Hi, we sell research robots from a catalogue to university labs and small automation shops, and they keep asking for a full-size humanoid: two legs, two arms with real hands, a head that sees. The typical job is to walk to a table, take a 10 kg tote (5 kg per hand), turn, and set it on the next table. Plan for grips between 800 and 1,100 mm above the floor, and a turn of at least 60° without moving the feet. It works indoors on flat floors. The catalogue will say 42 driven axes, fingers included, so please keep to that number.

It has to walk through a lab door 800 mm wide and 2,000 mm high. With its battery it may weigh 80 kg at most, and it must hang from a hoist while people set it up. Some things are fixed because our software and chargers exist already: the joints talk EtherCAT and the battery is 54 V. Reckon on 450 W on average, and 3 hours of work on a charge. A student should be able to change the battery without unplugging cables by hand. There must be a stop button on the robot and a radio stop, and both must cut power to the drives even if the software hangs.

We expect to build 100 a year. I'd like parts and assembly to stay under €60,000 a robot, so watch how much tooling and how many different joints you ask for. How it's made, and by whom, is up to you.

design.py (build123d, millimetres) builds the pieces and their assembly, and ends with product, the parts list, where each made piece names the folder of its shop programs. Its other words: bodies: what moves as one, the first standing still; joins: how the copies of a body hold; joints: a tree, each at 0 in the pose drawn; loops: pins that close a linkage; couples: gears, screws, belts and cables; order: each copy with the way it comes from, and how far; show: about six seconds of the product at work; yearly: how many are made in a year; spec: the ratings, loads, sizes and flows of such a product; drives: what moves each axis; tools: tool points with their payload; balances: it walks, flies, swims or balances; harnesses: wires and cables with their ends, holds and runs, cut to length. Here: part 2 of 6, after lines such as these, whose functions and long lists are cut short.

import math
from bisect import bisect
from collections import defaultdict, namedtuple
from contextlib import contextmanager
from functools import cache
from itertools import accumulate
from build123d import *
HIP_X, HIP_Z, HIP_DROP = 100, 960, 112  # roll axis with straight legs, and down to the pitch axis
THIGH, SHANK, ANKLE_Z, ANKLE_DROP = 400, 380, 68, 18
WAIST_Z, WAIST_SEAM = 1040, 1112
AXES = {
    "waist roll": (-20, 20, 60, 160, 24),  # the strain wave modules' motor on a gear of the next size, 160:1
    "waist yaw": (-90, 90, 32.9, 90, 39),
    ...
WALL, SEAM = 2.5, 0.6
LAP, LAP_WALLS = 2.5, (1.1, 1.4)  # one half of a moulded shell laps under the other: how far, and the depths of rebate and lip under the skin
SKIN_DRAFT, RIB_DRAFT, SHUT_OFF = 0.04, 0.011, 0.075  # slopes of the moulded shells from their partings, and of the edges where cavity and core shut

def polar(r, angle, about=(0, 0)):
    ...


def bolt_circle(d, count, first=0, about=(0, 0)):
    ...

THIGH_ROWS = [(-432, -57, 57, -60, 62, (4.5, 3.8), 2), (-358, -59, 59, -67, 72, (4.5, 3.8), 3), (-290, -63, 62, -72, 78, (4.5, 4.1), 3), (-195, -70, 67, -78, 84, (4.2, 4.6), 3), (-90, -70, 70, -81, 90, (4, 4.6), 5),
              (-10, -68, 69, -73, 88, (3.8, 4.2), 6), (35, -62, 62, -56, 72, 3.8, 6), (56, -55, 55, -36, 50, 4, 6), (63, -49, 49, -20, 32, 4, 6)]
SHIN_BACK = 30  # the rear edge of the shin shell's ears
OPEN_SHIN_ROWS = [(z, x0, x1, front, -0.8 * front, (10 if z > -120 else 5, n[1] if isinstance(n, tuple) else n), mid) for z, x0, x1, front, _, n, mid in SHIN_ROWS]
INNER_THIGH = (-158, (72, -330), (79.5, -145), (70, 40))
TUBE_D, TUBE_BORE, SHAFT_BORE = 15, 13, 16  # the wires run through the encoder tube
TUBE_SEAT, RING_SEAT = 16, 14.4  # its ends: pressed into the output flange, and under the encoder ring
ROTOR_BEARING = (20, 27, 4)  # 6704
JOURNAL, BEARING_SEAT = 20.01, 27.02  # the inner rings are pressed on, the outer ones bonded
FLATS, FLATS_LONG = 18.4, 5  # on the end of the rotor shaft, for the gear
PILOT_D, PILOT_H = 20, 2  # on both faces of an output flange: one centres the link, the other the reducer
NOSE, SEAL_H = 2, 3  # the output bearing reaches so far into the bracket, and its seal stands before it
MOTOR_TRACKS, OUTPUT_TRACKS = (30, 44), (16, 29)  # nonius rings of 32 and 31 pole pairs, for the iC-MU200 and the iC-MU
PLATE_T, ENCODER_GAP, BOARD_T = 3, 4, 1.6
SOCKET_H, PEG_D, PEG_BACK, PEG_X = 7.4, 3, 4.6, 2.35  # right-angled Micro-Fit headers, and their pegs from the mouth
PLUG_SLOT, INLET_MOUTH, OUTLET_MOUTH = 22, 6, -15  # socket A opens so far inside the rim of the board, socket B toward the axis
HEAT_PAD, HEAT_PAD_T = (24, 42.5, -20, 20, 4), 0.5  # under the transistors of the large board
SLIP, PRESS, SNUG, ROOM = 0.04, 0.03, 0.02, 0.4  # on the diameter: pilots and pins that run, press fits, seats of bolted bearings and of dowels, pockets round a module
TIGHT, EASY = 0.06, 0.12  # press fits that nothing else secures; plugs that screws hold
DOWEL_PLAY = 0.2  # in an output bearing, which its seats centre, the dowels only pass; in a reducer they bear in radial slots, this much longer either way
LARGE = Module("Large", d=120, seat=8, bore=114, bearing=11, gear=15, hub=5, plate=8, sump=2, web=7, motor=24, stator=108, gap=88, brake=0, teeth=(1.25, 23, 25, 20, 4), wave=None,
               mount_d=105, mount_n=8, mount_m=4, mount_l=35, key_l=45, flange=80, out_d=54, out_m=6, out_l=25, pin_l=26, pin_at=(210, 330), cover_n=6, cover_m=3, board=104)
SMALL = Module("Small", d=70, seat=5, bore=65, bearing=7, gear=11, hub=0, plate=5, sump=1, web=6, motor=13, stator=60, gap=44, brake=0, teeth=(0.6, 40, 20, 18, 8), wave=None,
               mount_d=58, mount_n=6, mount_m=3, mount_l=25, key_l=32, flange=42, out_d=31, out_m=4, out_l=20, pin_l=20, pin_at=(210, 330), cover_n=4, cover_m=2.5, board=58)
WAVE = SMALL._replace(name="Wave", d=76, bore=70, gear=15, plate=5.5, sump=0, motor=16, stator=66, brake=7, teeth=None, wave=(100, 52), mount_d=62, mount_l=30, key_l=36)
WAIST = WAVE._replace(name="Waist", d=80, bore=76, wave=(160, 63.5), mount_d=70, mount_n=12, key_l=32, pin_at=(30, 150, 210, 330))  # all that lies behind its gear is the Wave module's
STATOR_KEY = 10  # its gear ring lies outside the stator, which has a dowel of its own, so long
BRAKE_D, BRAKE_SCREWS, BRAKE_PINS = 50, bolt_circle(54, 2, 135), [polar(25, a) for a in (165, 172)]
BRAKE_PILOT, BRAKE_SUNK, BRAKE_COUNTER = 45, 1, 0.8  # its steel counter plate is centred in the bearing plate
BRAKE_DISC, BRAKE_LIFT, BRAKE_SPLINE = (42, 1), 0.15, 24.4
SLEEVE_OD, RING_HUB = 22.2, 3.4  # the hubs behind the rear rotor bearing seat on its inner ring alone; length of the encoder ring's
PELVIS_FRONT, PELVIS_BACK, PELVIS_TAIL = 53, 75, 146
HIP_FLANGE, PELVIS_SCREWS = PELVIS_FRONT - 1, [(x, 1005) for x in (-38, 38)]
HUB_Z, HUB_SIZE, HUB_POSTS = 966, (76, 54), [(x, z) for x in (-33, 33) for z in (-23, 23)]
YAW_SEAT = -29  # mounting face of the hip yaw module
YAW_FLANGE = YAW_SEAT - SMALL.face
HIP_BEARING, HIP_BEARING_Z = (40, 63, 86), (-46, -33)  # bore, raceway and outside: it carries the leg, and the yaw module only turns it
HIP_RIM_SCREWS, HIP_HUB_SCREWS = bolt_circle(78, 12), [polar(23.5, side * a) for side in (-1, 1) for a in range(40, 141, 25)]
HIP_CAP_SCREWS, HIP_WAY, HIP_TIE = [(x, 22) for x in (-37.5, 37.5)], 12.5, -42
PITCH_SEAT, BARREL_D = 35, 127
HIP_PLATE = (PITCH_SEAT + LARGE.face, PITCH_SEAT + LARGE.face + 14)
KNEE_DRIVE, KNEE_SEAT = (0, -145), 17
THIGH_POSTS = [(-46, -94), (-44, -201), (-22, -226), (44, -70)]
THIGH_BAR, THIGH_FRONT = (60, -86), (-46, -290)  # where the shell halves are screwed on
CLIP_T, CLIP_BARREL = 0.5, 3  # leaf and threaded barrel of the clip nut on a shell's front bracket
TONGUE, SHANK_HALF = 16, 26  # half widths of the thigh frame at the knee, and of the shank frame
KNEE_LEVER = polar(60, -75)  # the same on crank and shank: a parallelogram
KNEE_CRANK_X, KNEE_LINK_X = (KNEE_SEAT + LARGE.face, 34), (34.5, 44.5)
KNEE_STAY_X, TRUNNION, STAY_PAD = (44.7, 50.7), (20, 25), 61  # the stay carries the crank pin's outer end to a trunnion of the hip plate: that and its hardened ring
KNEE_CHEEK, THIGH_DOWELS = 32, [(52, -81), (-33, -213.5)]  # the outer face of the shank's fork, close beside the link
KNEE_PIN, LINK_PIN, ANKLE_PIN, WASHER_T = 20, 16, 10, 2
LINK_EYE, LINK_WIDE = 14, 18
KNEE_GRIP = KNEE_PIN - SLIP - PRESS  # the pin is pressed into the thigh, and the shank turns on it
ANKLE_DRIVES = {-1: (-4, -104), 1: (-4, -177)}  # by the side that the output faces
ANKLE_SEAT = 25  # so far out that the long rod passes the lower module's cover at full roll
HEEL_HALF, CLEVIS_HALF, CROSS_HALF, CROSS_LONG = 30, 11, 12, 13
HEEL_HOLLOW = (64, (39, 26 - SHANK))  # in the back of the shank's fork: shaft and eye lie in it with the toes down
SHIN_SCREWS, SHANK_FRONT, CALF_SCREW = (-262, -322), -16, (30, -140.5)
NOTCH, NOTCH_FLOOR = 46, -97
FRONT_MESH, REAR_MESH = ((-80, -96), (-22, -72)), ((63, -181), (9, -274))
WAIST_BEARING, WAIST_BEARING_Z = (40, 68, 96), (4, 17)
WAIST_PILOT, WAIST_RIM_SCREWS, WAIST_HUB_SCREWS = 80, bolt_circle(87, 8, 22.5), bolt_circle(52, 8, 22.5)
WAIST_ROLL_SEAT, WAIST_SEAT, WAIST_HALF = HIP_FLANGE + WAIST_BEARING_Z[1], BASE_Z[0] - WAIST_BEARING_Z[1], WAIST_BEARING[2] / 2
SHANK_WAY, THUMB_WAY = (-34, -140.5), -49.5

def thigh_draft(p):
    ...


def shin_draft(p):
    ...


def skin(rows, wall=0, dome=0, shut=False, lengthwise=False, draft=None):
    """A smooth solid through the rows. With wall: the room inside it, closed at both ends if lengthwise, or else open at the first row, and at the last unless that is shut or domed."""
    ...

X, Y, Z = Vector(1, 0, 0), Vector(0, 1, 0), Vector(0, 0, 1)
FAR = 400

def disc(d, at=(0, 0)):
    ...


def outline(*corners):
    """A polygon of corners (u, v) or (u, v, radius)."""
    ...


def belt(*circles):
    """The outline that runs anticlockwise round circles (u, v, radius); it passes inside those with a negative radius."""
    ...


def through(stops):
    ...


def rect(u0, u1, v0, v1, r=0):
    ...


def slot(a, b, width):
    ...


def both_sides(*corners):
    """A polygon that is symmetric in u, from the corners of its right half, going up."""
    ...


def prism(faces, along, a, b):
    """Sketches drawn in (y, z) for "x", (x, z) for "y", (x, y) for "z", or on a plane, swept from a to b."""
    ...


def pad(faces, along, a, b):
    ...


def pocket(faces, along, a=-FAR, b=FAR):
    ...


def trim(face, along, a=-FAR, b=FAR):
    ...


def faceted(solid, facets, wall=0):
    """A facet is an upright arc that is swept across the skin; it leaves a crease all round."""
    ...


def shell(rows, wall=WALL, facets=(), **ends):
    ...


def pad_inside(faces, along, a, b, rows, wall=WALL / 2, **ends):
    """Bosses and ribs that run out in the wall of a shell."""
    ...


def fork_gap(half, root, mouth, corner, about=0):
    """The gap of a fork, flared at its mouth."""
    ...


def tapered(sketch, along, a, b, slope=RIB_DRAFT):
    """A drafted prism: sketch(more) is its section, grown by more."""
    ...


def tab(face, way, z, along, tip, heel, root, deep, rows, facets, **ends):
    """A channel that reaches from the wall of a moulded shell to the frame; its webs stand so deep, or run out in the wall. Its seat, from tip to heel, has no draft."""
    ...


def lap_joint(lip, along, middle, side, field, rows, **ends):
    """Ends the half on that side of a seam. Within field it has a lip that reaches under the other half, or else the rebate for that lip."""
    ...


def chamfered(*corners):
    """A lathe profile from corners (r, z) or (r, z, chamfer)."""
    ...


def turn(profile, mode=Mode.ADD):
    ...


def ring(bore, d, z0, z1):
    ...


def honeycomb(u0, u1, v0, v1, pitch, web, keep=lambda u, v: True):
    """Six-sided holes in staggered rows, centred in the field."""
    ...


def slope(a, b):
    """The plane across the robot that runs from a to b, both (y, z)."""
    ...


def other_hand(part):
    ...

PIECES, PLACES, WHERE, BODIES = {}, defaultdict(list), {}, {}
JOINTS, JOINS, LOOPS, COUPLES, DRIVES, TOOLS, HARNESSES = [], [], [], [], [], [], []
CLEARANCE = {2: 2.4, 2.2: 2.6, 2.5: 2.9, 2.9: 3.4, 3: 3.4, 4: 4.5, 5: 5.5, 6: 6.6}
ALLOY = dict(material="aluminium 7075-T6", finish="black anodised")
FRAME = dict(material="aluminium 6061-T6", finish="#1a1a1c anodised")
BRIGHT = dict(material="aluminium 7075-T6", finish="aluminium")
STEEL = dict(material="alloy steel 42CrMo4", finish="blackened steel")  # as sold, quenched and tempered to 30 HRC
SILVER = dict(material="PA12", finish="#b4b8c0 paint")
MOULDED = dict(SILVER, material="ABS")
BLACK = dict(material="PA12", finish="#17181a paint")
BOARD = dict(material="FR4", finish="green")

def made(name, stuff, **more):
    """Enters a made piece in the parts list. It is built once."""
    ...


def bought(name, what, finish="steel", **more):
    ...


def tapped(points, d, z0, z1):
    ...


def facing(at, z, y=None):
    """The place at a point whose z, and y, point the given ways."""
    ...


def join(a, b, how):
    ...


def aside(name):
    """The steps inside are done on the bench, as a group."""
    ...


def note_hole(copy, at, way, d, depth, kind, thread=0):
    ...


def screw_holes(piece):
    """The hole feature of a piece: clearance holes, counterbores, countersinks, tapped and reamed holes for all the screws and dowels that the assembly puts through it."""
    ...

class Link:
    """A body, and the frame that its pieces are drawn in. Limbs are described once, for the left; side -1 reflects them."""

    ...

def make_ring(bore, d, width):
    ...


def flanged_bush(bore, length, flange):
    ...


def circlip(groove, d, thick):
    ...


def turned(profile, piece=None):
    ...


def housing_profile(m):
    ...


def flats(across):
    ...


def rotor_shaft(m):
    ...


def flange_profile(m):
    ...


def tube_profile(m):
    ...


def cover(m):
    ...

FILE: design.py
def bearing_plate(m):
    """Four spokes carry the rear bearing of the rotor; posts carry the driver board. The large one leads the transistors' heat to the housing."""
    z, seat, out = m.z_plate, BEARING_SEAT, m.stator / 2 - 2
    with BuildPart() as p:
        pad(disc(m.d), "z", z - PLATE_T, z)
        pad(disc(m.stator - SLIP), "z", z, z + 0.8)
        pad(disc(seat + 5), "z", z, z + 3)
        pad([disc(5, at) for at in m.posts], "z", m.z_board, z - PLATE_T)
        pocket(disc(seat), "z", z + 3 - ROTOR_BEARING[2], z + 3)
        pocket(disc(seat - 1.6), "z")
        with BuildSketch() as windows:
            Circle(out)
            Circle(seat / 2 + 3.5, mode=Mode.SUBTRACT)
            for angle in (45, 135):
                Rectangle(m.d, 8, rotation=angle, mode=Mode.SUBTRACT)
            fillet(windows.vertices(), 3.5)
            if m is LARGE:
                add(outline((0, 0), (out, -out), (out, out)), mode=Mode.SUBTRACT)
                add(slot((46.7, -12.5), (46.7, 12.5), 7))  # the winding's pins
        extrude(amount=-m.length, mode=Mode.SUBTRACT)
        if m is LARGE:
            pad(rect(*HEAT_PAD), "z", m.z_board + HEAT_PAD_T, z - PLATE_T)
        if m.brake:
            pocket(disc(BRAKE_PILOT), "z", z - PLATE_T, z - PLATE_T + BRAKE_SUNK)
        lead_in(seat, (0, 0, z + 3), -Z)
        screw_holes(f"{m.name} bearing plate")
    return p.part


def lead_in(d, at, way, size=0.4):
    """The chamfer at the mouth of a bore."""
    add(Solid.make_cone(d / 2 + size, d / 2 - size, 2 * size, Plane(at, z_dir=way)), mode=Mode.SUBTRACT)


def bored(d, along, at, *mouths):
    """A bore for a pin or bush, with a lead-in at each mouth (level, way in)."""
    pocket(disc(d, at), along)
    for level, way in mouths:
        lead_in(d, spot(along, at, level), spot(along, (0, 0), way))


def stator(m):
    top, poles = m.z_web - 1, 18 if m is LARGE else 12
    with BuildPart() as p:
        ring(m.gap + 0.6, m.stator - SLIP, top - m.motor + m.winding, top - m.winding)
        coil = rect(m.gap / 2 + 0.6, m.stator / 2 - 1.8, -1.25 * m.gap / poles, 1.25 * m.gap / poles)
        pad([coil.rotate(Axis.Z, 90 + 360 * (k + 0.5) / poles) for k in range(poles)], "z", top - m.motor, top)
        pocket(slot(m.key_at, (0, -m.d), m.mount_m + SLIP), "z", m.key_top - m.key_l - 0.5, top)
        pad([disc(1.5, at) for at in m.phase_pins], "z", m.z_board - BOARD_T - 1, top - m.motor + m.winding)
    return p.part


def rotor(m):
    with BuildPart() as p:
        ring(m.gap - 8 + SLIP, m.gap - 0.4, m.z_web - 1 - m.motor + m.winding, m.z_web - 1 - m.winding)
    return p.part


def gear_ring(m):
    with BuildPart() as p:
        if m.wave:
            ring(m.wave[1], m.bore - SLIP, m.z_gear, -m.bearing)
        else:
            size, sun, planet, *_ = m.teeth
            ring(size * (sun + 2 * planet), m.bore - SLIP, m.z_gear, -m.bearing)
            ring(size * (sun + 2 * planet), m.sump_d - ROOM, gear_steps(m)[0], m.z_gear)
            pocket(disc(m.sump_d), "z", gear_steps(m)[1] - 0.2, 0)
        mount_holes(m, dowel_slot(m.mount_m, m.key_at))
    return p.part


def dowel_slot(d, at):
    """A seat centres the piece, so the dowel holds it only against turning."""
    r, angle = math.hypot(*at), math.degrees(math.atan2(at[1], at[0]))
    return slot(polar(r - DOWEL_PLAY, angle), polar(r + DOWEL_PLAY, angle), d + SLIP)


def mount_holes(m, key_hole):
    pocket([*(disc(CLEARANCE[m.mount_m], at) for at in m.mount_holes), key_hole], "z")


def gear_steps(m):
    """The levels of a planet: its foot, the step, and its top under the hub of the output ring. Screws and dowels end 1 or more short of that."""
    low, top = m.z_floor + 0.5, m.z_hub - m.plate
    return low, (low + top) / 2, top


def gear_output(m):
    # The bought gears are drawn at their pitch circles, the planets as one with the output ring
    top, bore = m.z_hub, PILOT_D / 2
    with BuildPart() as p:
        if m.wave:
            outer, inner = m.wave[1] / 2 - 0.2, m.wave[1] / 2 - 0.9
            turn([(bore, top), (20, top), (20, top - 1), (outer, top - 1), (outer, m.z_gear + 0.5), (inner, m.z_gear + 0.5), (inner, top - 1.8), (20, top - 1.8), (20, top - m.plate), (bore, top - m.plate)])
        else:
            (size, sun, planet, step, planets), (low, middle, plate) = m.teeth, gear_steps(m)
            rim, pitch, hub, back = m.sump_d / 2 - 0.2, size * (sun + planet + step) / 2, m.hub_d / 2, -m.bearing - 0.5
            turn([(bore, top), (hub, top), (hub, back), (rim, back), (rim, middle), (pitch, middle), (pitch, plate), (bore, plate)])
            for teeth, z0, z1 in ((planet, low, middle), (step, middle, plate)):
                pad([disc(size * teeth - 0.2, at) for at in bolt_circle(size * (sun + planet), planets, 90)], "z", z0, z1)
        pocket([*(disc(m.out_m, at) for at in m.out_holes), *(dowel_slot(m.out_m, at) for at in m.drive_pins)], "z", gear_steps(m)[2], top)
    return p.part


def gear_input(m):
    with BuildPart() as p:
        ring(ROTOR_BEARING[0] + SLIP, m.wave[1] - 2.2 if m.wave else m.teeth[0] * m.teeth[1], m.z_floor + 0.5, m.z_shaft)
        pad(flats(FLATS + 0.12), "z", m.z_shaft - FLATS_LONG, m.z_shaft)  # retaining compound fills the play
    return p.part


def roller_outer(m):
    race, seal, spigot, top = m.flange / 2 + 1, m.flange / 2 + 3, (m.spigot - SLIP) / 2, NOSE + SEAL_H
    with BuildPart() as p:
        turn(chamfered((race, NOSE), (seal, NOSE), (seal, top), (spigot, top, 0.4), (spigot, 0), (m.bore / 2, 0), (m.bore / 2, -m.bearing), (race, -m.bearing)))
        mount_holes(m, disc(m.mount_m + DOWEL_PLAY, m.key_at))
    return p.part


def roller_inner(m):
    with BuildPart() as p:
        ring(m.out_d - 2 * m.out_m, m.flange + 2 - SLIP, -m.bearing, NOSE)
        if m.hub:
            pocket(disc(m.hub_d + 1), "z", -m.bearing, m.z_hub)
        pocket([*(disc(CLEARANCE[m.out_m], at) for at in m.out_holes), *(disc(m.out_m + DOWEL_PLAY, at) for at in m.drive_pins)], "z")
    return p.part


def lip_seal(m):
    # As fitted: the free seal is 0.3 larger outside and 1 smaller at the lip
    r = m.flange / 2
    return turned([(r + u, NOSE + v) for u, v in ((3, 0), (3, SEAL_H), (0.8, SEAL_H), (0, 1.5), (0, 0.9), (1.2, 2), (2, 2), (2, 0))])


def driver_board(m):
    """The bare board; its parts face the cover, so its x runs against the module's."""
    with BuildPart() as p:
        pad(disc(m.board), "z", 0, BOARD_T)
        pocket([disc(TUBE_BORE), *(disc(2.7, (-x, y)) for x, y in m.posts), *(disc(1.7, (-x, y)) for x, y in m.phase_pins)], "z")
        pocket([disc(PEG_D, (x, OUTLET_MOUTH - PEG_BACK)).rotate(Axis.Z, 90 * (m is LARGE)) for x in (-PEG_X, PEG_X)], "z")
        if m is SMALL:
            pocket([disc(1, (-x, y)) for x, y in BRAKE_PINS], "z")
    return p.part


# The Wolfrom gears are of carburised 18CrNiMo7-6, whose roots bear 460 MPa without end and 1150 a few times. At rated and peak torque they see 260 and 810 in the large reducer, 180 and 530 in the small one.
GEARS = {LARGE: f"Wolfrom planetary reducer {LARGE.ratio:.1f}:1, hollow, 120 N m rated, 375 peak", SMALL: f"Wolfrom planetary reducer {SMALL.ratio:.1f}:1, hollow, 20 N m rated, 60 peak",
         WAVE: "strain wave gear set size 20, 100:1, high torque, short cup", WAIST: "strain wave gear set size 25, 160:1, high torque, short cup"}
MOTORS = {m: f"frameless torque motor {m.stator} x {m.motor}, 54 V, {torque} N m rated" for m, torque in ((LARGE, 5), (SMALL, 0.6), (WAVE, 0.7))}
# Like the reducers, the output bearings are made to order in these sizes. Static moments: 1100 N m the large, 190 the others.
ROLLERS = {m: f"crossed roller bearing {m.out_d - 2 * m.out_m} x {m.bore} x {m.bearing + NOSE} with mounting holes, C0 {load} kN" for m, load in ((LARGE, 27), (SMALL, 8.8), (WAVE, 8.8), (WAIST, 8.8))}
BRAKE = "power-off brake 50 x 8 with counter plate, floating disc and splined hub, 0.8 N m, 54 V 1 W held, lifted by a pulse of 0.15 A"
GEAR_INPUT = {LARGE: "Large sun gear", SMALL: "Small sun gear", WAVE: "Wave generator", WAIST: "Waist wave generator"}
GEAR_OUTPUT = {LARGE: "Large output ring", SMALL: "Small output ring", WAVE: "Flexspline", WAIST: "Waist flexspline"}


@made("Large housing", ALLOY)
def make_large_housing():
    return turned(housing_profile(LARGE), "Large housing")


@made("Large rotor shaft", BRIGHT)
def make_large_rotor_shaft():
    return rotor_shaft(LARGE)


@made("Large bearing plate", ALLOY)
def make_large_bearing_plate():
    return bearing_plate(LARGE)


@made("Large cover", FRAME)
def make_large_cover():
    return cover(LARGE)


@made("Large encoder tube", dict(material="aluminium 6061-T6", finish="aluminium"))
def make_large_encoder_tube():
    return turned(tube_profile(LARGE))


@made("Large output flange", ALLOY)
def make_large_output_flange():
    return output_flange(LARGE)


@made("Large driver board", BOARD)
def make_large_driver_board():
    return driver_board(LARGE)


@bought("Heat pad", "insulating gap pad 40 x 18 x 0.6, 6 W/mK", "grey rubber", material="silicone", grams=1.4)
def make_heat_pad():
    with BuildPart() as p:
        pad(rect(*HEAT_PAD), "z", 0, HEAT_PAD_T)  # as squeezed
    return p.part


@bought("Large output seal", f"lip seal {LARGE.flange} x {LARGE.flange + 6} x 3", "black rubber", material="rubber NBR", grams=2)
def make_large_output_seal():
    return lip_seal(LARGE)


@bought("Large stator", MOTORS[LARGE], "copper", grams=470)
def make_large_stator():
    return stator(LARGE)


@bought("Large rotor", MOTORS[LARGE], grams=140)
def make_large_rotor():
    return rotor(LARGE)


@bought("Large gear ring", GEARS[LARGE], grams=290)
def make_large_gear_ring():
    return gear_ring(LARGE)


@bought("Large sun gear", GEARS[LARGE], grams=12)
def make_large_sun_gear():
    return gear_input(LARGE)


@bought("Large output ring", GEARS[LARGE], grams=470, threads=tapped(LARGE.out_holes, LARGE.out_m, LARGE.z_hub, gear_steps(LARGE)[2]))
def make_large_output_ring():
    return gear_output(LARGE)


@bought("Large output bearing outer", ROLLERS[LARGE], "blackened steel", grams=415)
def make_large_output_bearing_outer():
    return roller_outer(LARGE)


@bought("Large output bearing inner", ROLLERS[LARGE], grams=280)
def make_large_output_bearing_inner():
    return roller_inner(LARGE)


@made("Small housing", ALLOY)
def make_small_housing():
    return turned(housing_profile(SMALL), "Small housing")


@made("Small rotor shaft", BRIGHT)
def make_small_rotor_shaft():
    return rotor_shaft(SMALL)


@made("Small bearing plate", ALLOY)
def make_small_bearing_plate():
    return bearing_plate(SMALL)


@made("Small cover", FRAME)
def make_small_cover():
    return cover(SMALL)


@made("Small encoder tube", dict(material="aluminium 6061-T6", finish="aluminium"))
def make_small_encoder_tube():
    return turned(tube_profile(SMALL))


@made("Small output flange", ALLOY)
def make_small_output_flange():
    return output_flange(SMALL)


@made("Small driver board", BOARD)
def make_small_driver_board():
    return driver_board(SMALL)


@made("Reversed driver board", BOARD)
def make_reversed_driver_board():
    """For the modules that the bus enters by socket B."""
    return driver_board(SMALL)


@bought("Small output seal", f"lip seal {SMALL.flange} x {SMALL.flange + 6} x 3", "black rubber", material="rubber NBR", grams=2)
def make_small_output_seal():
    return lip_seal(SMALL)


@bought("Small stator", MOTORS[SMALL], "copper", grams=110)
def make_small_stator():
    return stator(SMALL)


@bought("Small rotor", MOTORS[SMALL], grams=32)
def make_small_rotor():
    return rotor(SMALL)


@bought("Small gear ring", GEARS[SMALL], grams=105)
def make_small_gear_ring():
    return gear_ring(SMALL)


@bought("Small sun gear", GEARS[SMALL], grams=7)
def make_small_sun_gear():
    return gear_input(SMALL)


@bought("Small output ring", GEARS[SMALL], grams=95, threads=tapped(SMALL.out_holes, SMALL.out_m, SMALL.z_hub, gear_steps(SMALL)[2]))
def make_small_output_ring():
    return gear_output(SMALL)


@bought("Small output bearing outer", ROLLERS[SMALL], "blackened steel", grams=100)
def make_small_output_bearing_outer():
    return roller_outer(SMALL)


@bought("Small output bearing inner", ROLLERS[SMALL], grams=66)
def make_small_output_bearing_inner():
    return roller_inner(SMALL)


@made("Wave housing", ALLOY)
def make_wave_housing():
    return turned(housing_profile(WAVE), "Wave housing")


@made("Wave rotor shaft", BRIGHT)
def make_wave_rotor_shaft():
    return rotor_shaft(WAVE)


@made("Wave bearing plate", ALLOY)
def make_wave_bearing_plate():
    return bearing_plate(WAVE)


@made("Wave cover", FRAME)
def make_wave_cover():
    return cover(WAVE)


@made("Wave encoder tube", dict(material="aluminium 6061-T6", finish="aluminium"))
def make_wave_encoder_tube():
    return turned(tube_profile(WAVE))


@bought("Wave stator", MOTORS[WAVE], "copper", grams=190)
def make_wave_stator():
    return stator(WAVE)


@bought("Wave rotor", MOTORS[WAVE], grams=43)
def make_wave_rotor():
    return rotor(WAVE)


@bought("Wave gear ring", GEARS[WAVE], grams=180)
def make_wave_gear_ring():
    return gear_ring(WAVE)


@bought("Wave generator", GEARS[WAVE], grams=70)
def make_wave_generator():
    return gear_input(WAVE)


@bought("Flexspline", GEARS[WAVE], grams=60, threads=tapped(WAVE.out_holes, WAVE.out_m, WAVE.z_hub, gear_steps(WAVE)[2]))
def make_flexspline():
    return gear_output(WAVE)


@bought("Wave output bearing outer", ROLLERS[WAVE], "blackened steel", grams=125)
def make_wave_output_bearing_outer():
    return roller_outer(WAVE)


@bought("Wave output bearing inner", ROLLERS[WAVE], grams=66)
def make_wave_output_bearing_inner():
    return roller_inner(WAVE)


@made("Waist housing", ALLOY)
def make_waist_housing():
    return turned(housing_profile(WAIST), "Waist housing")


@made("Waist output flange", ALLOY)
def make_waist_output_flange():
    return output_flange(WAIST)


@bought("Waist gear ring", GEARS[WAIST], grams=150)
def make_waist_gear_ring():
    return gear_ring(WAIST)


@bought("Waist wave generator", GEARS[WAIST], grams=115)
def make_waist_wave_generator():
    return gear_input(WAIST)


@bought("Waist flexspline", GEARS[WAIST], grams=75, threads=tapped(WAIST.out_holes, WAIST.out_m, WAIST.z_hub, gear_steps(WAIST)[2]))
def make_waist_flexspline():
    return gear_output(WAIST)


@bought("Waist output bearing outer", ROLLERS[WAIST], "blackened steel", grams=160)
def make_waist_output_bearing_outer():
    return roller_outer(WAIST)


@bought("Waist output bearing inner", ROLLERS[WAIST], grams=65)
def make_waist_output_bearing_inner():
    return roller_inner(WAIST)


BRAKE_FACE = WAVE.z_rings + WAVE.brake + BRAKE_SUNK - BRAKE_COUNTER


def splines(play=0):
    return [disc(SLEEVE_OD + 2 * play), *(rect(0, BRAKE_SPLINE / 2 + play, -1.5 - play, 1.5 + play).rotate(Axis.Z, a) for a in range(0, 360, 60))]


@bought("Brake", BRAKE, grams=76)
def make_brake():
    """Springs press the armature, and the disc between it and the counter plate, with 70 N. Magnet, armature and counter plate are drawn as one"""
    low, top = WAVE.z_rings, WAVE.z_rings + WAVE.brake
    with BuildPart() as p:
        pad([disc(BRAKE_D), slot(*BRAKE_SCREWS, 6)], "z", low, top)
        pad(disc(BRAKE_PILOT - 0.1), "z", top, top + BRAKE_SUNK)
        pad(belt(*((*at, 1.5) for at in BRAKE_PINS), (*polar(19, 168.5), 3)), "z", low, low + 3)
        pocket([disc(BRAKE_SPLINE + 1), *(disc(5.8, at) for at in WAVE.posts)], "z")
        pocket(disc(BRAKE_DISC[0] + 0.8), "z", BRAKE_FACE - BRAKE_DISC[1] - BRAKE_LIFT, BRAKE_FACE)
        pad([disc(0.9, at) for at in BRAKE_PINS], "z", WAVE.z_board - BOARD_T - 1, low)
        screw_holes("Brake")
    return p.part


@bought("Brake disc", BRAKE, "dark grey paint", grams=5)
def make_brake_disc():
    """Lined on both faces from 34 to its rim; it slides on the splines of the hub."""
    with BuildPart() as p:
        pad(disc(BRAKE_DISC[0]), "z", -BRAKE_DISC[1], 0)
        pocket(splines(SNUG), "z")
    return p.part


@bought("Brake hub", BRAKE, grams=5)
def make_brake_hub():
    low, top = WAVE.z_rings - 1.4 + RING_HUB, WAVE.z_plate - 1
    with BuildPart() as p:
        pad(disc(SLEEVE_OD), "z", low, top)
        pad(splines(), "z", low + 1, top - 1)
        pocket(disc(ROTOR_BEARING[0] + SLIP), "z")
        pad([flat & disc(SLEEVE_OD - 1) for flat in flats(FLATS + 0.12)], "z", low, WAVE.z_plate - PLATE_T - 0.3)
    return p.part


@bought("Motor encoder ring", "magnetic nonius ring 44 x 20 on a hub, 32 pole pairs of 2 mm poles, for the iC-MU200", "blackened steel", grams=11)
def make_motor_encoder_ring():
    """Its hub is pushed home on the rotor bearing, or on the brake's hub, which sets its height and holds it square."""
    bore, (inner, outer), seat = (JOURNAL + SNUG) / 2, (d / 2 for d in MOTOR_TRACKS), RING_HUB - 1.4
    return turned([(bore, seat), (SLEEVE_OD / 2, seat), (SLEEVE_OD / 2, -0.4), (outer, -0.4), (outer, -2.2), (inner, -2.2), (inner, -1.4), (bore, -1.4)])


@bought("Output encoder ring", "magnetic nonius ring 29 x 14.4, 32 pole pairs of 1.28 mm poles, for the iC-MU", "blackened steel", grams=3)
def make_output_encoder_ring():
    return make_ring(RING_SEAT + SLIP, OUTPUT_TRACKS[1], 1)


@bought("Rotor bearing outer", "sealed ball bearing 6704-2RS, 20 x 27 x 4", grams=3.6)
def make_rotor_bearing_outer():
    return make_ring(22.34, *ROTOR_BEARING[1:])


@bought("Rotor bearing inner", "sealed ball bearing 6704-2RS, 20 x 27 x 4", grams=2.3)
def make_rotor_bearing_inner():
    return make_ring(ROTOR_BEARING[0], 22.3, ROTOR_BEARING[2])

class Drive:
    """One joint module: built on the bench, then screwed to the bracket round its front end and to the link on its output."""

    def __init__(self, m, name, case, driven, at, out, plug, clock=None, board=None):
        """at, out and plug are in the frame of case; clock, in the frame of driven, points between two of the output screws."""
        self.m, self.name = m, name
        self.case = case = case.at(facing(at, out, plug))
        self.output = output = Link(driven.name, facing(case.frame.position, case.way(Z), driven.way(plug if clock is None else clock)), case.side, case.prefix)
        joint = next(j for j in JOINTS if j["name"] == case.prefix + name)
        sense = round(Vector(joint["axis"]).dot(case.way(Z))) * case.side
        spinner = case.joint(name + " rotor", name + " rotor", (0, 0, 0), Z * sense)
        rear = WAVE if m.wave else m
        size, shared = rear.name, "Large" if m is LARGE else "Small"
        back, front = Z * -m.length, Z * m.length

        with aside(f"{case.prefix}{name} module") as self.group:
            self.housing = case.put(f"{m.name} housing")
            first = [case.has("Rotor bearing outer", Pos(0, 0, m.z_web)), spinner.has("Rotor bearing inner", Pos(0, 0, m.z_web))]
            case.step(first, back)
            for key, top, long in [(m.key_at, m.key_top, m.key_l)] + [(rear.key_at, rear.key_top - rear.key_l + STATOR_KEY, STATOR_KEY)] * (rear is not m):
                hard_dowel(case, m.mount_m, long, (*key, top), self.housing)
                note_hole(self.housing, case.point((*key, m.z_gear)), case.way(-Z), m.mount_m - SNUG, m.z_gear - top + long, "fit")
            coils = case.put(f"{size} stator", back, glue=self.housing)
            shaft = spinner.put(f"{size} rotor shaft", back, press=first[1])
            self.motor = coils, spinner.put(f"{size} rotor", back, glue=shaft)
            second = [case.has("Rotor bearing outer", Pos(0, 0, m.z_plate - 1)), spinner.has("Rotor bearing inner", Pos(0, 0, m.z_plate - 1))]
            case.step(second, back)
            plate = case.put(f"{size} bearing plate", back, glue=second[0])
            gears = [case.has(f"{m.name} gear ring"), spinner.has(GEAR_INPUT[m]), output.has(GEAR_OUTPUT[m])]
            case.step(gears, front)
            with aside(f"{case.prefix}{name} output") as pressed:  # under the press, where an anvil reaches both faces of the flange
                self.flange = output.put(f"{m.name if m is WAIST else shared} output flange")
                for pin in m.drive_pins:
                    hard_dowel(output, m.out_m, m.pin_l, (*pin, m.face + m.pin_proud), self.flange)
                    note_hole(self.flange, output.point((*pin, m.face)), output.way(-Z), m.out_m - SNUG, m.face - NOSE + 0.5, "fit")
                tube = output.put(f"{size} encoder tube", front * 1.1, press=self.flange)
                rollers = [case.has(f"{m.name} output bearing outer"), output.has(f"{m.name} output bearing inner")]
                case.step(rollers, back)
                case.put(f"{shared} output seal", front, press=rollers[0])
            case.step(pressed, front * 1.1)
            for pair in ((first[0], self.housing, "glue"), (second[1], shaft, "press"), (gears[1], shaft, "glue"), (self.flange, rollers[1], "press"), (rollers[0], self.housing, "press")):
                join(*pair)
            if m.brake:
                brake = [case.has("Brake"), spinner.has("Brake hub"), spinner.has("Brake disc", Pos(0, 0, BRAKE_FACE - BRAKE_LIFT / 2))]
                case.step(brake, back)
                join(brake[1], shaft, "glue")
                case.screws("Cap", 2, 8, [(x * case.side, y, m.z_rings + 2.2) for x, y in BRAKE_SCREWS], Z, brake[0], plate, m.brake - 2.2, sunk=2.2, tap_through=PLATE_T + 0.8)
            spinner.put("Motor encoder ring", back, at=Pos(0, 0, m.z_rings), glue=shaft)
            output.put("Output encoder ring", back, at=Pos(0, 0, m.z_rings - 2.7), glue=tube)
            if m is LARGE:
                case.put("Heat pad", back, at=Pos(0, 0, m.z_board), glue=plate)
            self.board = case.put(f"{board or shared} driver board", back, at=facing((0, 0, m.z_board), -Z, Y), solder=coils)
            if m.brake:
                join(self.board, brake[0], "solder")
            case.screws("Cap", 2.5, 6, [(x * case.side, y, m.z_board - BOARD_T) for x, y in m.posts], Z, self.board, plate, BOARD_T, tap_through=0 if m.brake else ENCODER_GAP + PLATE_T + 0.8)
            self.cover = case.put(f"{size} cover", back)
            case.screws("Cap", m.cover_m, 16, [(*at, m.z_plate - 11) for at in rear.cover_holes], Z, [self.cover, plate], self.housing, 11, sunk=m.length + m.z_plate - 11)
        self.carrier = gears[2]
        COUPLES.append({"follows": f"{case.prefix}{name} rotor", "drive": case.prefix + name, "ratio": round(m.ratio, 3), "between": gears[1:], "unit": True})
        if name in AXES:
            case.drive(name, self.motor, brake=bool(m.brake))

    def mount(self, bracket, *moves):
        """The screws pass through bracket, bearing and gear ring into the housing."""
        m = self.m
        under = 3 if m is LARGE else 2
        self.case.step(self.group, *(moves or [Z * -(m.length + 10)]))
        note_hole(bracket, self.case.point((*m.key_at, m.seat)), self.case.way(-Z), m.mount_m + SNUG, m.seat + 0.5, "fit")
        self.case.screws("Cap", m.mount_m, m.mount_l, [(*at, under) for at in m.mount_holes], -Z, bracket, self.housing, under - m.z_gear, sunk=m.seat - under, tap_past=m.web + 0.1)

    def pin(self, link, through=0):
        m = self.m
        for at in m.drive_pins:
            note_hole(link, self.output.point((*at, m.face)), self.output.way(Z), m.out_m + SNUG, (through or m.pin_proud) + 0.5, "fit")

    def carry(self, link, thick, head="Cap"):
        """The screws pass through link, flange and bearing into the gear's output."""
        m, flat = self.m, head == "Flat"
        under = thick if flat else 4 if m is LARGE else 3
        self.pin(link, thick * (thick < m.pin_proud + 3))
        self.output.screws(head, m.out_m, m.out_l + 5 * flat, [(*at, m.face + under) for at in m.out_holes], -Z, link, self.carrier, under, sunk=thick - under)

    def close(self):
        """Where the link has a bearing of its own, the screws only hold the flange, and the dowels turn the link."""
        m = self.m
        self.output.screws("Cap", m.out_m, 16, [(*at, m.face) for at in m.out_holes], -Z, [], self.carrier, m.face + m.bearing)


def output_flange(m):
    with BuildPart() as p:
        turn(flange_profile(m))
        pocket([disc(CLEARANCE[m.out_m], at) for at in m.out_holes], "z")
        screw_holes(f"{m.name} output flange")
    return p.part


def hard_dowel(link, d, length, top, holder):
    name = f"Hard dowel {d}x{length}"
    PIECES.setdefault(name, dict(bought=f"hardened dowel pin ISO 8734, {d} m6 x {length}", finish="steel", material="alloy steel 42CrMo4"))
    link.put(name, Z * (length + 5), at=Pos(Vector(top) - Z * length), press=holder)


def module_seat(m, along, at, face, way, depth=FAR):
    """The pocket that takes a module whose output points along way, and the bore for its spigot."""
    pocket(disc(m.d + ROOM, at), along, *sorted((face, face - way * depth)))
    pocket(disc(m.spigot, at), along, *sorted((face, face + way * m.seat)))
    lead_in(m.spigot, spot(along, at, face), spot(along, (0, 0), way))


def pilot_bore(along, at, face, way, depth):
    """The bore for the pilot of an output flange; the wires come through it."""
    pocket(disc(PILOT_D, at), along, *sorted((face, face + way * depth)))
    lead_in(PILOT_D, spot(along, at, face), spot(along, (0, 0), way))


def spot(along, at, level):
    return {"x": (level, *at), "y": (at[0], level, at[1]), "z": (*at, level)}[along]


# ---------------------------------------------------------------- pelvis
def pelvis_outline(less=0):
    hip, waist = LARGE.d / 2 + 6 - less, WAVE.d / 2 + 6 - less
    return belt((-HIP_X, HIP_Z, hip), (-26, 897, -25 - less), (26, 897, -25 - less), (HIP_X, HIP_Z, hip), (66, 1046, -20 - less), (0, WAIST_Z, waist), (-66, 1046, -20 - less))


@made("Pelvis frame", ALLOY)
def make_pelvis_frame():
    floor = PELVIS_FRONT + LARGE.seat
    with BuildPart() as p:
        pad(pelvis_outline(), "y", PELVIS_FRONT, PELVIS_BACK)
        for x in (-HIP_X, HIP_X):
            module_seat(LARGE, "y", (x, HIP_Z), floor, -1)
            relief = (rect(x - 56, x + 56, HIP_Z - 75, HIP_Z - 40) - disc(LARGE.mount_d + 11, (x, HIP_Z))).face()  # the hip's barrel swings past
            pocket(relief.fillet_2d(5.5, relief.vertices()), "y", PELVIS_FRONT, PELVIS_FRONT + 4)
        land = WAIST_ROLL_SEAT - WAIST_BEARING_Z[0]
        pad(disc(WAIST_BEARING[2], (0, WAIST_Z)), "y", land, PELVIS_BACK)
        pocket(disc(WAIST_BEARING[2] + 2, (0, WAIST_Z)), "y", PELVIS_FRONT, land)
        pad(disc(WAIST_PILOT - SLIP, (0, WAIST_Z)), "y", WAIST_ROLL_SEAT - WAIST.seat, land)
        module_seat(WAIST, "y", (0, WAIST_Z), WAIST_ROLL_SEAT, -1)
        pocket(rect(-33, 33, HUB_Z - 17, HUB_Z + 17, 7), "y", floor, PELVIS_BACK)
        pad([disc(6, (x, HUB_Z + z)) for x, z in HUB_POSTS], "y", PELVIS_BACK, PELVIS_BACK + 4)
        pocket(slot((-6, 931), (6, 931), 11), "y")  # the trunk cable's way
        screw_holes("Pelvis frame")
    return p.part


def pelvis_form(wall=0):
    """The outside of the pelvis cover or, with wall, its inside."""
    back, tip = PELVIS_TAIL - 3 - wall, PELVIS_TAIL + 8 - wall
    shield = lambda *corners: both_sides(*((x - wall, z + way * wall) for (x, z), way in zip(corners, (1, 0, -1))))
    with BuildPart() as p:
        add(tapered(lambda more: pelvis_outline(wall + more), "y", PELVIS_BACK, back - 3))
        add(tapered(lambda more: pelvis_outline(wall + RIB_DRAFT * (back - 3 - PELVIS_BACK) + more), "y", back - 3, back, 0.6))
        if wall:
            fillet(p.edges().group_by(Axis.Y)[-1], 2.5)
        pad([disc(112 - 2 * wall, (x, HIP_Z)) for x in (-HIP_X, HIP_X)], "y", back, back + 3)
        if wall:
            fillet(p.edges().group_by(Axis.Y)[-1], wall / 2)
        loft([Plane.XZ.offset(-back) * shield((24, 962), (42, 1012), (24, 1068)), Plane.XZ.offset(-tip) * shield((16, 985), (30, 1012), (16, 1034))], ruled=True)
        add([tapered(lambda more: disc(7 + 1.4 * wall + 2 * more, at), "y", PELVIS_BACK + WALL - wall, tip + 1) for at in PELVIS_SCREWS], mode=Mode.SUBTRACT)
        if not wall:
            for side, angle in ((side, angle) for side in (-1, 1) for angle in range(-40, 101, 10) if angle):  # ribs round the hip roll drives
                ends = [(side * (HIP_X + u), HIP_Z + v) for u, v in (polar(r, angle) for r in (64, 66.7))]
                add(tapered(lambda more: slot(*ends, 2 - 2 * more), "y", PELVIS_BACK, PELVIS_BACK + 36))
            pocket([disc(5, at) for x in (-HIP_X, HIP_X) for at in bolt_circle(100, 6, 30, (x, HIP_Z))], "y", PELVIS_TAIL - 1.2, FAR)
    return p.part


@made("Pelvis cover", dict(BLACK, material="ABS"))
def make_pelvis_cover():
    with BuildPart() as p:
        add(pelvis_form())
        add(pelvis_form(WALL), mode=Mode.SUBTRACT)
        pocket([slot((-22, 1012), (22, 1012), 3), slot((-8, 972), (8, 972), 7), *(disc(CLEARANCE[3], at) for at in PELVIS_SCREWS)], "y")
    return p.part


def plain_board(size, holes, d=3.2, pegs=()):
    with BuildPart() as p:
        pad(rect(-size[0] / 2, size[0] / 2, -size[1] / 2, size[1] / 2, 2), "z", 0, BOARD_T)
        pocket([*(disc(d, at) for at in holes), *(disc(PEG_D, at) for at in pegs)], "z")
    return p.part


@made("Pelvis board", BOARD)
def make_pelvis_board():
    return plain_board(HUB_SIZE, HUB_POSTS, 2.7)


# ---------------------------------------------------------------- hips
@made("Hip roll bracket", ALLOY)
def make_hip_roll_bracket():
    r, foot, wall = HIP_BEARING[2] / 2, HIP_BEARING_Z[1], HIP_FLANGE - 12
    with BuildPart() as p:
        pad(belt((0, 0, r), (r, HIP_FLANGE, 0), (-r, HIP_FLANGE, 0)), "z", foot, 0)
        pad(disc(HIP_BEARING[1] + 5 - SLIP), "z", YAW_SEAT - SMALL.seat, foot)
        pocket([rect(-33, 33, -r - 10, wall, 8.5), rect(-r - 1, r + 1, -r - 1, -9)], "z", YAW_SEAT + 2, FAR)
        pad(belt((0, 0, LARGE.flange / 2), (-33, foot, 0), (33, foot, 0)), "y", wall, HIP_FLANGE)
        module_seat(SMALL, "z", (0, 0), YAW_SEAT, -1)
        pilot_bore("y", (0, 0), HIP_FLANGE, -1, 12)
        pocket(slot((0, 0), (0, 50), HIP_WAY), "y", wall, HIP_FLANGE)
        screw_holes("Hip roll bracket")
    return p.part


HIP_ROLLERS = "crossed roller bearing 40 x 86 x 13 with mounting holes, sealed, C0 20 kN"  # 630 N m static


@bought("Hip bearing outer", HIP_ROLLERS, "blackened steel", grams=225)
def make_hip_bearing_outer():
    (_, race, d), (low, top) = HIP_BEARING, HIP_BEARING_Z
    with BuildPart() as p:
        ring(race, d, low + 1, top)
        pocket(disc(race + 5), "z", top - 1.5, top)
        pocket([disc(CLEARANCE[3], at) for at in HIP_RIM_SCREWS], "z")
        pocket([disc(6, at) for at in HIP_RIM_SCREWS], "z", low, low + 4)
    return p.part


@bought("Hip bearing inner", HIP_ROLLERS, grams=140, threads=tapped(HIP_HUB_SCREWS, 4, HIP_BEARING_Z[0], YAW_FLANGE - 0.5))
def make_hip_bearing_inner():
    with BuildPart() as p:
        ring(HIP_BEARING[0], HIP_BEARING[1] - SLIP, HIP_BEARING_Z[0], YAW_FLANGE - 0.5)
        pocket([disc(4, at) for at in HIP_HUB_SCREWS], "z")
    return p.part


@made("Hip yaw cover", BLACK)
def make_hip_yaw_cover():
    r, top, brim, foot, back = HIP_BEARING[2] / 2, 40, 14, YAW_SEAT + 3.3, HIP_FLANGE - 12.5
    plan = lambda more, back: outline((r + more, back), (-r - more, back), (-r - more, -r - more, r + more), (r + more, -r - more, r + more))
    with BuildPart() as p:
        pad(plan(1.5, back), "z", brim, top)
        fillet(p.edges().group_by(Axis.Z)[-1].filter_by(lambda edge: edge.center().Y < back - 1), 15)
        pad(plan(0, back), "z", foot, brim)
        pocket(plan(-3.5, FAR), "z", foot, top - 10)
        pocket(plan(-9, FAR), "z", foot, top - WALL)
        pocket(rect(-FAR, FAR, -9.3, FAR), "z", foot, 0)
        pad([disc(9, at) for at in HIP_CAP_SCREWS], "z", 0, top - 10)
        pad([disc(9, at) & rect(8 - r, r - 8, -FAR, FAR) for at in HIP_CAP_SCREWS], "z", top - 10, top - WALL)
        pocket([disc(4, polar(r + 0.2, a)) for a in range(-162, -17, 12)], "z", foot + 2, brim - 2)  # flutes
        pocket([disc(7, polar(r - 3, a)) for a in (-150, -110, -70, -30)], "z", top - 7, top)  # recesses round the cap
        screw_holes("Hip yaw cover")
    return p.part


@made("Hip yaw bracket", ALLOY)
def make_hip_yaw_bracket():
    """A barrel round the pitch module, open below for the key. Its boss stands in the hip bearing and takes the yaw module's dowels."""
    back, out, top, half = PITCH_SEAT - LARGE.length, PITCH_SEAT + LARGE.seat, HIP_BEARING_Z[0], 31
    hollow = lambda r, way: (way * (half + 11), -HIP_DROP + math.sqrt((r + 11.2) ** 2 - (half + 11) ** 2), -11)  # the pelvis passes in it; either flank is the rear one on one leg
    side = lambda r: belt((0, -HIP_DROP, r), hollow(r, 1), (half, top, 0), (-half, top, 0), hollow(r, -1))
    with BuildPart() as p:
        pad(side(BARREL_D / 2), "x", back, PITCH_SEAT + 3.5)
        pad(side(LARGE.d / 2), "x", PITCH_SEAT, out)
        pad(disc(HIP_BEARING[0] - SLIP), "z", top, YAW_FLANGE - 0.2)
        module_seat(LARGE, "x", (0, -HIP_DROP), PITCH_SEAT, 1)
        pocket(rect(-FAR, FAR, -FAR, -HIP_DROP - 42), "x", back, PITCH_SEAT)
        pocket([disc(PILOT_D + 1), slot((0, 0), (-60, 0), HIP_WAY)], "z", top - 8, YAW_FLANGE)
        pocket([disc(7.5, at) for at in bolt_circle(SMALL.out_d, 6, 30)], "z", YAW_FLANGE - 4.5, YAW_FLANGE)  # over the heads of the flange's screws
        screw_holes("Hip yaw bracket")
    return p.part


# ---------------------------------------------------------------- thighs
@made("Hip plate left", ALLOY)
def make_hip_plate_left():
    (inner, outer), sweep = HIP_PLATE, math.hypot(*KNEE_LEVER) + LINK_EYE + 1.5
    with BuildPart() as p:
        pad(belt((0, 0, 37), *((*at, 9) for at in THIGH_POSTS[:3]), (*THIGH_DOWELS[0], 7)), "x", inner, outer)
        pad(belt((-16, -190, 9), (*KNEE_DRIVE, 21), (28, -96, 14), (-16, -96, 14)), "x", outer, STAY_PAD)
        pocket(outline((-11, -46, 7), (-17, -76, 7), (14, -76, 7), (11, -46, 7)), "x")
        y, z = KNEE_DRIVE
        pocket(outline((y + 6, z - sweep - 10), (y + sweep, z - sweep - 10), (y + sweep, z + 30), (y + 58, z + 52, 30), (y + 26, z + sweep - 2, 20), (y - 2, z + sweep - 2, 12), (y - 24.5, z, 22)) & disc(2 * sweep, KNEE_DRIVE),
               "x", inner, KNEE_STAY_X[1] + 0.5)  # the stay swings under it
        pad(disc(TRUNNION[0] + TIGHT, KNEE_DRIVE), "x", KNEE_STAY_X[0] + 0.5, outer)
        pocket(slot((0, 0), (0, -52), HIP_WAY), "x", outer - 7, outer)
        pocket([disc(3, (y, HIP_TIE)) for y in (-10, 10)], "x")
        pilot_bore("x", (0, 0), inner, 1, outer - inner)
        screw_holes("Hip plate left")
    return p.part


@made("Hip plate right", ALLOY)
def make_hip_plate_right():
    return other_hand(make_hip_plate_left())


@made("Thigh frame left", ALLOY)
def make_thigh_frame_left():
    out, knee, rim = KNEE_SEAT + LARGE.seat, (0, -THIGH), LARGE.d / 2 + 5
    with BuildPart() as p:
        pad(belt((*knee, 21), (41, -345, -40), (31, -302, -40), (*KNEE_DRIVE, rim), (THIGH_BAR[0] + 20, -104, -20), (THIGH_BAR[0] - 4, -80, 4), (*THIGH_POSTS[3], 9), (15, -58, -20), (-14, -108, 30), (*THIGH_POSTS[0], 9),
                 (*KNEE_DRIVE, rim), (THIGH_FRONT[0] - 40, -232, -40), (THIGH_FRONT[0] + 20, -298, 20), (-66, -358, -40)), "x", -TONGUE, out)
        pocket(rect(-FAR, FAR, -2 * THIGH, -240), "x", TONGUE, out)
        pad([disc(17, THIGH_POSTS[0]), slot(*THIGH_POSTS[1:3], 17), belt((*THIGH_POSTS[3], 8.5), (*THIGH_DOWELS[0], 6))], "x", out, HIP_PLATE[0])
        module_seat(LARGE, "x", KNEE_DRIVE, KNEE_SEAT, 1)
        pocket(outline((-36, -212, 6.5), (-38, -276, 6.5), (-18, -276, 6.5), (5, -212, 6.5)), "x", -TONGUE, TONGUE - 5)
        bored(KNEE_GRIP, "x", knee, (-TONGUE, 1), (TONGUE, -1))
        screw_holes("Thigh frame left")
    return p.part


@made("Thigh frame right", ALLOY)
def make_thigh_frame_right():
    return other_hand(make_thigh_frame_left())


@made("Knee crank", STEEL)
def make_knee_crank():
    """Drawn on the output face, its lever along y. The journal is of one piece with it: peak torque at either end of the travel puts 24 kN on it."""
    tip, thick = (0, math.hypot(*KNEE_LEVER)), KNEE_CRANK_X[1] - KNEE_CRANK_X[0]
    with BuildPart() as p:
        pad(belt((0, 0, 37), (*tip, LINK_EYE)), "z", 0, thick)
        pilot_bore("z", (0, 0), 0, 1, thick)
        pad(disc(LINK_PIN + 6, tip), "z", thick, KNEE_LINK_X[0] - 0.1 - KNEE_CRANK_X[0])
        pad(disc(LINK_PIN - SLIP, tip), "z", thick, CRANK_END - KNEE_CRANK_X[0])
        screw_holes("Knee crank")
    return p.part


@made("Knee stay", STEEL)
def make_knee_stay():
    """The crank's second cheek. Near the ends of the travel the link pushes along it, and it takes half of that or more off the module's output bearing."""
    tip, thick = (0, math.hypot(*KNEE_LEVER)), KNEE_STAY_X[1] - KNEE_STAY_X[0]
    with BuildPart() as p:
        pad(belt((0, 0, 19.5), (*tip, LINK_EYE)), "z", 0, thick)
        bored(TRUNNION[1] + 3, "z", (0, 0), (0, 1), (thick, -1))
        bored(LINK_PIN, "z", tip, (0, 1))
        pocket(disc(LINK_PIN + 5, tip), "z", CRANK_END - 0.1 - KNEE_STAY_X[0], thick)
    return p.part


@bought("Stay bush", "steel-backed PTFE bush 25 x 28 x 6", "bronze", grams=6)
def make_stay_bush():
    return make_ring(TRUNNION[1] + SLIP, TRUNNION[1] + 3, KNEE_STAY_X[1] - KNEE_STAY_X[0])


@bought("Trunnion ring", "hardened and ground inner ring 20 x 25 x 6", grams=8)
def make_trunnion_ring():
    return make_ring(*TRUNNION, KNEE_STAY_X[1] - KNEE_STAY_X[0])


@made("Knee link", STEEL)
def make_knee_link():
    """The body's weight pushes on it; it would buckle at 48 kN, twice what the drive can put on it."""
    span, thick, waist = THIGH + KNEE_DRIVE[1], KNEE_LINK_X[1] - KNEE_LINK_X[0], LINK_WIDE / 2 + 30
    with BuildPart() as p:
        pad(belt((0, 0, LINK_EYE), (waist, 30, -30), (waist, span - 30, -30), (0, span, LINK_EYE), (-waist, span - 30, -30), (-waist, 30, -30)), "z", 0, thick)
        for y in (0, span):
            bored(LINK_PIN + 2, "z", (0, y), (0, 1), (thick, -1))
    return p.part


def pin_profile(d, head, length, groove, clip):
    """A headed pin that runs through length and takes a circlip."""
    r = (d - SLIP) / 2
    return chamfered((0, 1.5), (head / 2, 1.5, 0.4), (head / 2, 0), (r, 0), (r, -length), (groove / 2, -length), (groove / 2, -length - clip - 0.05), (r, -length - clip - 0.05),
                     (r, -length - clip - 2, 0.6), (0, -length - clip - 2))


LINK_HEAD, CRANK_END = KNEE_LINK_X[1] + 0.1, KNEE_STAY_X[1] - WASHER_T
PINS = {
    "Knee pin": pin_profile(KNEE_PIN, 24, KNEE_CHEEK + SHANK_HALF + 0.6, 15, 1.5),
    "Knee link pin": pin_profile(LINK_PIN, 21, LINK_HEAD + SHANK_HALF + 0.1, 12, 1.3),
    "Ankle pitch pin": pin_profile(ANKLE_PIN, 24, 2 * SHANK_HALF + 0.1, 8, 1),
    "Ankle roll pin": pin_profile(ANKLE_PIN, 15, 2 * (CROSS_LONG + 10) + 0.1, 8, 1),
}


@made("Knee pin", STEEL)
def make_knee_pin():
    return turned(PINS["Knee pin"])


@made("Knee link pin", STEEL)
def make_knee_link_pin():
    return turned(PINS["Knee link pin"])


@made("Knee crank washer", dict(material="stainless steel 304", finish="stainless steel"))
def make_knee_crank_washer():
    with BuildPart() as p:
        pad(disc(LINK_PIN + 4), "z", 0, WASHER_T)
        screw_holes("Knee crank washer")
    return p.part


@bought("Knee bush", "flanged steel-backed PTFE bush 20 x 22 x 16", "bronze", grams=10)
def make_knee_bush():
    return flanged_bush(KNEE_PIN, KNEE_CHEEK - TONGUE - 1, 30)


@bought("Short knee bush", "flanged steel-backed PTFE bush 20 x 22 x 10", "bronze", grams=7)
def make_short_knee_bush():
    return flanged_bush(KNEE_PIN, SHANK_HALF - TONGUE - 1, 30)


@bought("Link bush", "steel-backed PTFE bush 16 x 18 x 10", "bronze", grams=4)
def make_link_bush():
    return make_ring(LINK_PIN, LINK_PIN + 2, KNEE_LINK_X[1] - KNEE_LINK_X[0])


@bought("Circlip 15", "retaining washer DIN 6799, size 15", "blackened steel", grams=4)
def make_circlip_15():
    return circlip(15, 29, 1.5)


@bought("Circlip 12", "DIN6799 12", "blackened steel")
def make_circlip_12():
    return circlip(12, 23, 1.3)


@bought("Circlip 8", "DIN6799 8", "blackened steel")
def make_circlip_8():
    return circlip(8, 16, 1)

@cache
def thigh_skin():
    with BuildPart() as p:
        shell(THIGH_ROWS, facets=[INNER_THIGH], shut=True, draft=thigh_draft)
        for floor, round_off, way in ((NOTCH_FLOOR, 24, -FAR), (NOTCH_FLOOR - 4, 12, FAR)):
            pocket(outline((-NOTCH, FAR), (-NOTCH, floor + 0.5, round_off), (0, floor - 0.5), (NOTCH, floor + 0.5, round_off), (NOTCH, FAR)), "y", 0, way)
        pocket(outline((-52, -2 * THIGH), (52, -2 * THIGH), (52, -168, 10), (0, -167), (-52, -168, 10)), "y", 10, FAR)  # the calf folds into it
    return p.part


def thigh_shut_offs(side):
    """Where an opening crosses the seam, its edge leans: the cavity shuts there on a block of the core."""
    blocks = [(-95, -68, NOTCH_FLOOR - 1.1, -70, 16), (76, 102, NOTCH_FLOOR - 5.1, -70, 16), (74, 100, -195, -166.4, 16), (-80, -54, -385, -355.3, 16), (-40, 50, 45, 75, NOTCH)]
    return [tapered(lambda more: rect(y0 + more, y1 - more, z0 + more, z1 - more), "x", 0, side * high, SHUT_OFF) for y0, y1, z0, z1, high in blocks]


def thigh_form(side):
    return faceted(skin(THIGH_ROWS, shut=True, draft=thigh_draft), [INNER_THIGH]) + thigh_shut_offs(side)


def thigh_moulding(side):
    knee = lambda more: outline((-99, -356 - more), (-40 - more, -356 - more, 16), (-14 - more, -428 - more, 14), (16 + more, -428 - more, 14), (99, -330 - 2 * more), (99, -450), (-99, -450))
    hip = lambda more: outline((6 - more, 70), (30 - more, 47 - more, 25), (99, 38 - more), (99, 70))  # it swings under the pelvis
    with BuildPart() as p:
        add(thigh_skin())
        trim(rect(*((-LAP - 1, FAR) if side > 0 else (-FAR, -SEAM / 2)), -2 * THIGH, FAR), "y")
        lap_joint(side > 0, "x", 0, side, lambda more: outline((-99, -352 - more), (0, -352 - more), (0, -164 - more), (99, -164 - more), (99, -106 + more), (-99, -106 + more)), THIGH_ROWS, shut=True, draft=thigh_draft)
        add([tapered(edge, "x", 0, side * 80) for edge in (knee, hip)], mode=Mode.SUBTRACT)
        add(thigh_shut_offs(side)[:-1], mode=Mode.SUBTRACT)
        for y, z, way, heel, deep in ((*THIGH_BAR, 1, TONGUE if side < 0 else KNEE_CRANK_X[0], 10), (THIGH_FRONT[0] - CLIP_T, THIGH_FRONT[1], -1, TONGUE, 40)):
            tab(y, way, z, "x", side * 4, side * heel, side * 80, deep, THIGH_ROWS, [INNER_THIGH], shut=True, draft=thigh_draft)
        if side < 0:
            pocket([disc(13, (6, 14 - THIGH)), disc(3, (4, -19 - THIGH))], "x")  # sight holes
    return p.part


@bought("Clip nut", "spring steel U clip nut M3 with threaded barrel, for panels of 2.5", "zinc steel", material="spring steel", grams=1, threads=tapped([(0, 0)], 3, WALL + CLIP_T, WALL + 2 * CLIP_T + CLIP_BARREL))
def make_clip_nut():
    """It is pushed on from +y."""
    thick = WALL + 0.1 + 2 * CLIP_T
    with BuildPart() as p:
        pad(outline((-4.5, 0), (6.4, 0, 1.2), (6.4, thick, 1.2), (-4.5, thick)), "x", -4.5, 4.5)
        pocket(outline((-5, CLIP_T), (6.4 - CLIP_T, CLIP_T, 0.7), (6.4 - CLIP_T, thick - CLIP_T, 0.7), (-5, thick - CLIP_T)), "x")
        pad(disc(5), "z", thick, thick + CLIP_BARREL)
        pocket(disc(3), "z")
        pocket(disc(CLEARANCE[3]), "z", 0, CLIP_T)
    return p.part


def drilled(moulding, piece):
    with BuildPart() as p:
        add(moulding)
        screw_holes(piece)
    return p.part


@made("Outer thigh shell left", MOULDED)
def make_outer_thigh_shell_left():
    return drilled(thigh_moulding(1), "Outer thigh shell left")


@made("Outer thigh shell right", MOULDED)
def make_outer_thigh_shell_right():
    return other_hand(make_outer_thigh_shell_left())


@made("Inner thigh shell left", MOULDED)
def make_inner_thigh_shell_left():
    return drilled(thigh_moulding(-1), "Inner thigh shell left")


@made("Inner thigh shell right", MOULDED)
def make_inner_thigh_shell_right():
    return other_hand(make_inner_thigh_shell_left())


@made("Front thigh mesh left", SILVER)
def make_front_thigh_mesh_left():
    plane, long = slope(*FRONT_MESH), math.dist(*FRONT_MESH)
    y, z = THIGH_POSTS[0]
    with BuildPart() as p:
        pad(both_sides((HIP_PLATE[0] - 0.5, 5, 16), (HIP_PLATE[0] - 0.5, long)), plane, -2, 0)
        pocket(honeycomb(-37, 37, 10, long - 3, 4.6, 1.4, lambda u, v: abs(u) < 20 + v), plane, -3, 1)
        pad(outline((y - 6, z - 4, 3), (y + 3, z - 4, 3), (y + 6, z + 15), (y - 6, z + 10.5)), "x", -TONGUE - 3, -TONGUE)
        screw_holes("Front thigh mesh left")
    return p.part


@made("Front thigh mesh right", SILVER)
def make_front_thigh_mesh_right():
    return other_hand(make_front_thigh_mesh_left())


@made("Rear thigh mesh left", BLACK)
def make_rear_thigh_mesh_left():
    plane, long = slope(*REAR_MESH), math.dist(*REAR_MESH)
    with BuildPart() as p:
        pad(rect(-50, KNEE_CRANK_X[1] - 1, 0, long, 6), plane, -2, 0)
        pocket(honeycomb(-45, 27, 5, long - 4, 6, 1.6, lambda u, v: abs(u + TONGUE + 1.5) > 4 and (u < 22 or v > 28)), plane, -3, 1)
        pocket(rect(KNEE_CRANK_X[0] - 0.8, 50, -10, 24, 3), plane, -3, 1)  # the crank's tip passes
        pad(rect(-TONGUE - 3, -TONGUE, 54, 80), plane, -25, -1)
        screw_holes("Rear thigh mesh left")
    return p.part


@made("Rear thigh mesh right", BLACK)
def make_rear_thigh_mesh_right():
    return other_hand(make_rear_thigh_mesh_left())


# ---------------------------------------------------------------- shanks and feet
@made("Shank frame left", ALLOY)
def make_shank_frame_left():
    rim, ankle = SMALL.d / 2 + 4, (0, -SHANK)
    upper, lower = ANKLE_DRIVES[-1], ANKLE_DRIVES[1]
    with BuildPart() as p:
        pad(belt((0, 0, 20), (*upper, rim), (*lower, rim), (SHANK_FRONT - 40, -240, -40), (SHANK_FRONT + 14, -335, 14), (*ankle, 13), (53, -240, -40), (*lower, rim), (*upper, rim), (*KNEE_LEVER, LINK_EYE + 2)),
            "x", -SHANK_HALF, SHANK_HALF)
        pad(belt((0, 0, 20), (*KNEE_LEVER, LINK_EYE)), "x", SHANK_HALF, KNEE_CHEEK)
        pad(disc(2 * LINK_EYE, KNEE_LEVER), "x", KNEE_CHEEK, KNEE_LINK_X[0] - 0.1)
        for side, at in ANKLE_DRIVES.items():
            pad(disc(2 * rim - 1, at), "x", *sorted((side * SHANK_HALF, side * (ANKLE_SEAT + SMALL.seat))))
        for side, at in ANKLE_DRIVES.items():
            module_seat(SMALL, "x", at, side * ANKLE_SEAT, side)
            pocket([rect(SHANK_FRONT + 4, 9, a, b, 5.5) for a, b in ((-256, -218), (-316, -268))], "x", *sorted((side * 3, side * FAR)))
        pocket([fork_gap(TONGUE + 1, -58, 20, 6.5), fork_gap(CROSS_HALF + 1, 38 - SHANK, -13 - SHANK, 6.5)], "y")
        for d, at, mouth in ((KNEE_PIN + 2, (0, 0), KNEE_CHEEK), (LINK_PIN, KNEE_LEVER, KNEE_LINK_X[0] - 0.1), (ANKLE_PIN, ankle, SHANK_HALF)):
            bored(d, "x", at, (mouth, -1))
        pocket([disc(9, SHANK_WAY), disc(*HEEL_HOLLOW)], "x")
        for side, at in ANKLE_DRIVES.items():
            pocket(slot(at, SHANK_WAY, 15), "x", *sorted((-side * (SHANK_HALF - 6), -side * FAR)))  # from the socket at a module's rim
        screw_holes("Shank frame left")
    return p.part


@made("Shank frame right", ALLOY)
def make_shank_frame_right():
    return other_hand(make_shank_frame_left())


def shin_form():
    with BuildPart() as p:
        add(skin(OPEN_SHIN_ROWS, draft=shin_draft))
        pad_inside(slot((0, -62), (0, 6), 2), "y", -FAR, -30, OPEN_SHIN_ROWS, -0.5, draft=shin_draft)  # the ridge under the kneecap
    return p.part


def shin_side():
    return outline((-99, 59.9), (-99, -387.9), (-14, -386.5), (-15, -364, 12), (5, -362, 3), (3, -104, 30), (SHIN_BACK, -62, 20), (SHIN_BACK, -20, 20), (-6, 22, 20), (-14, 58.5))


def shin_shut_off():
    """The core has a pad behind the shell's rear edge: the parting follows that edge."""
    return tapered(lambda more: rect(-60 - more, 60 + more, -400 - more, 70 + more), "y", 2, SHIN_BACK + 1, SHUT_OFF).cut(*prism(shin_side(), "x", -FAR, FAR))
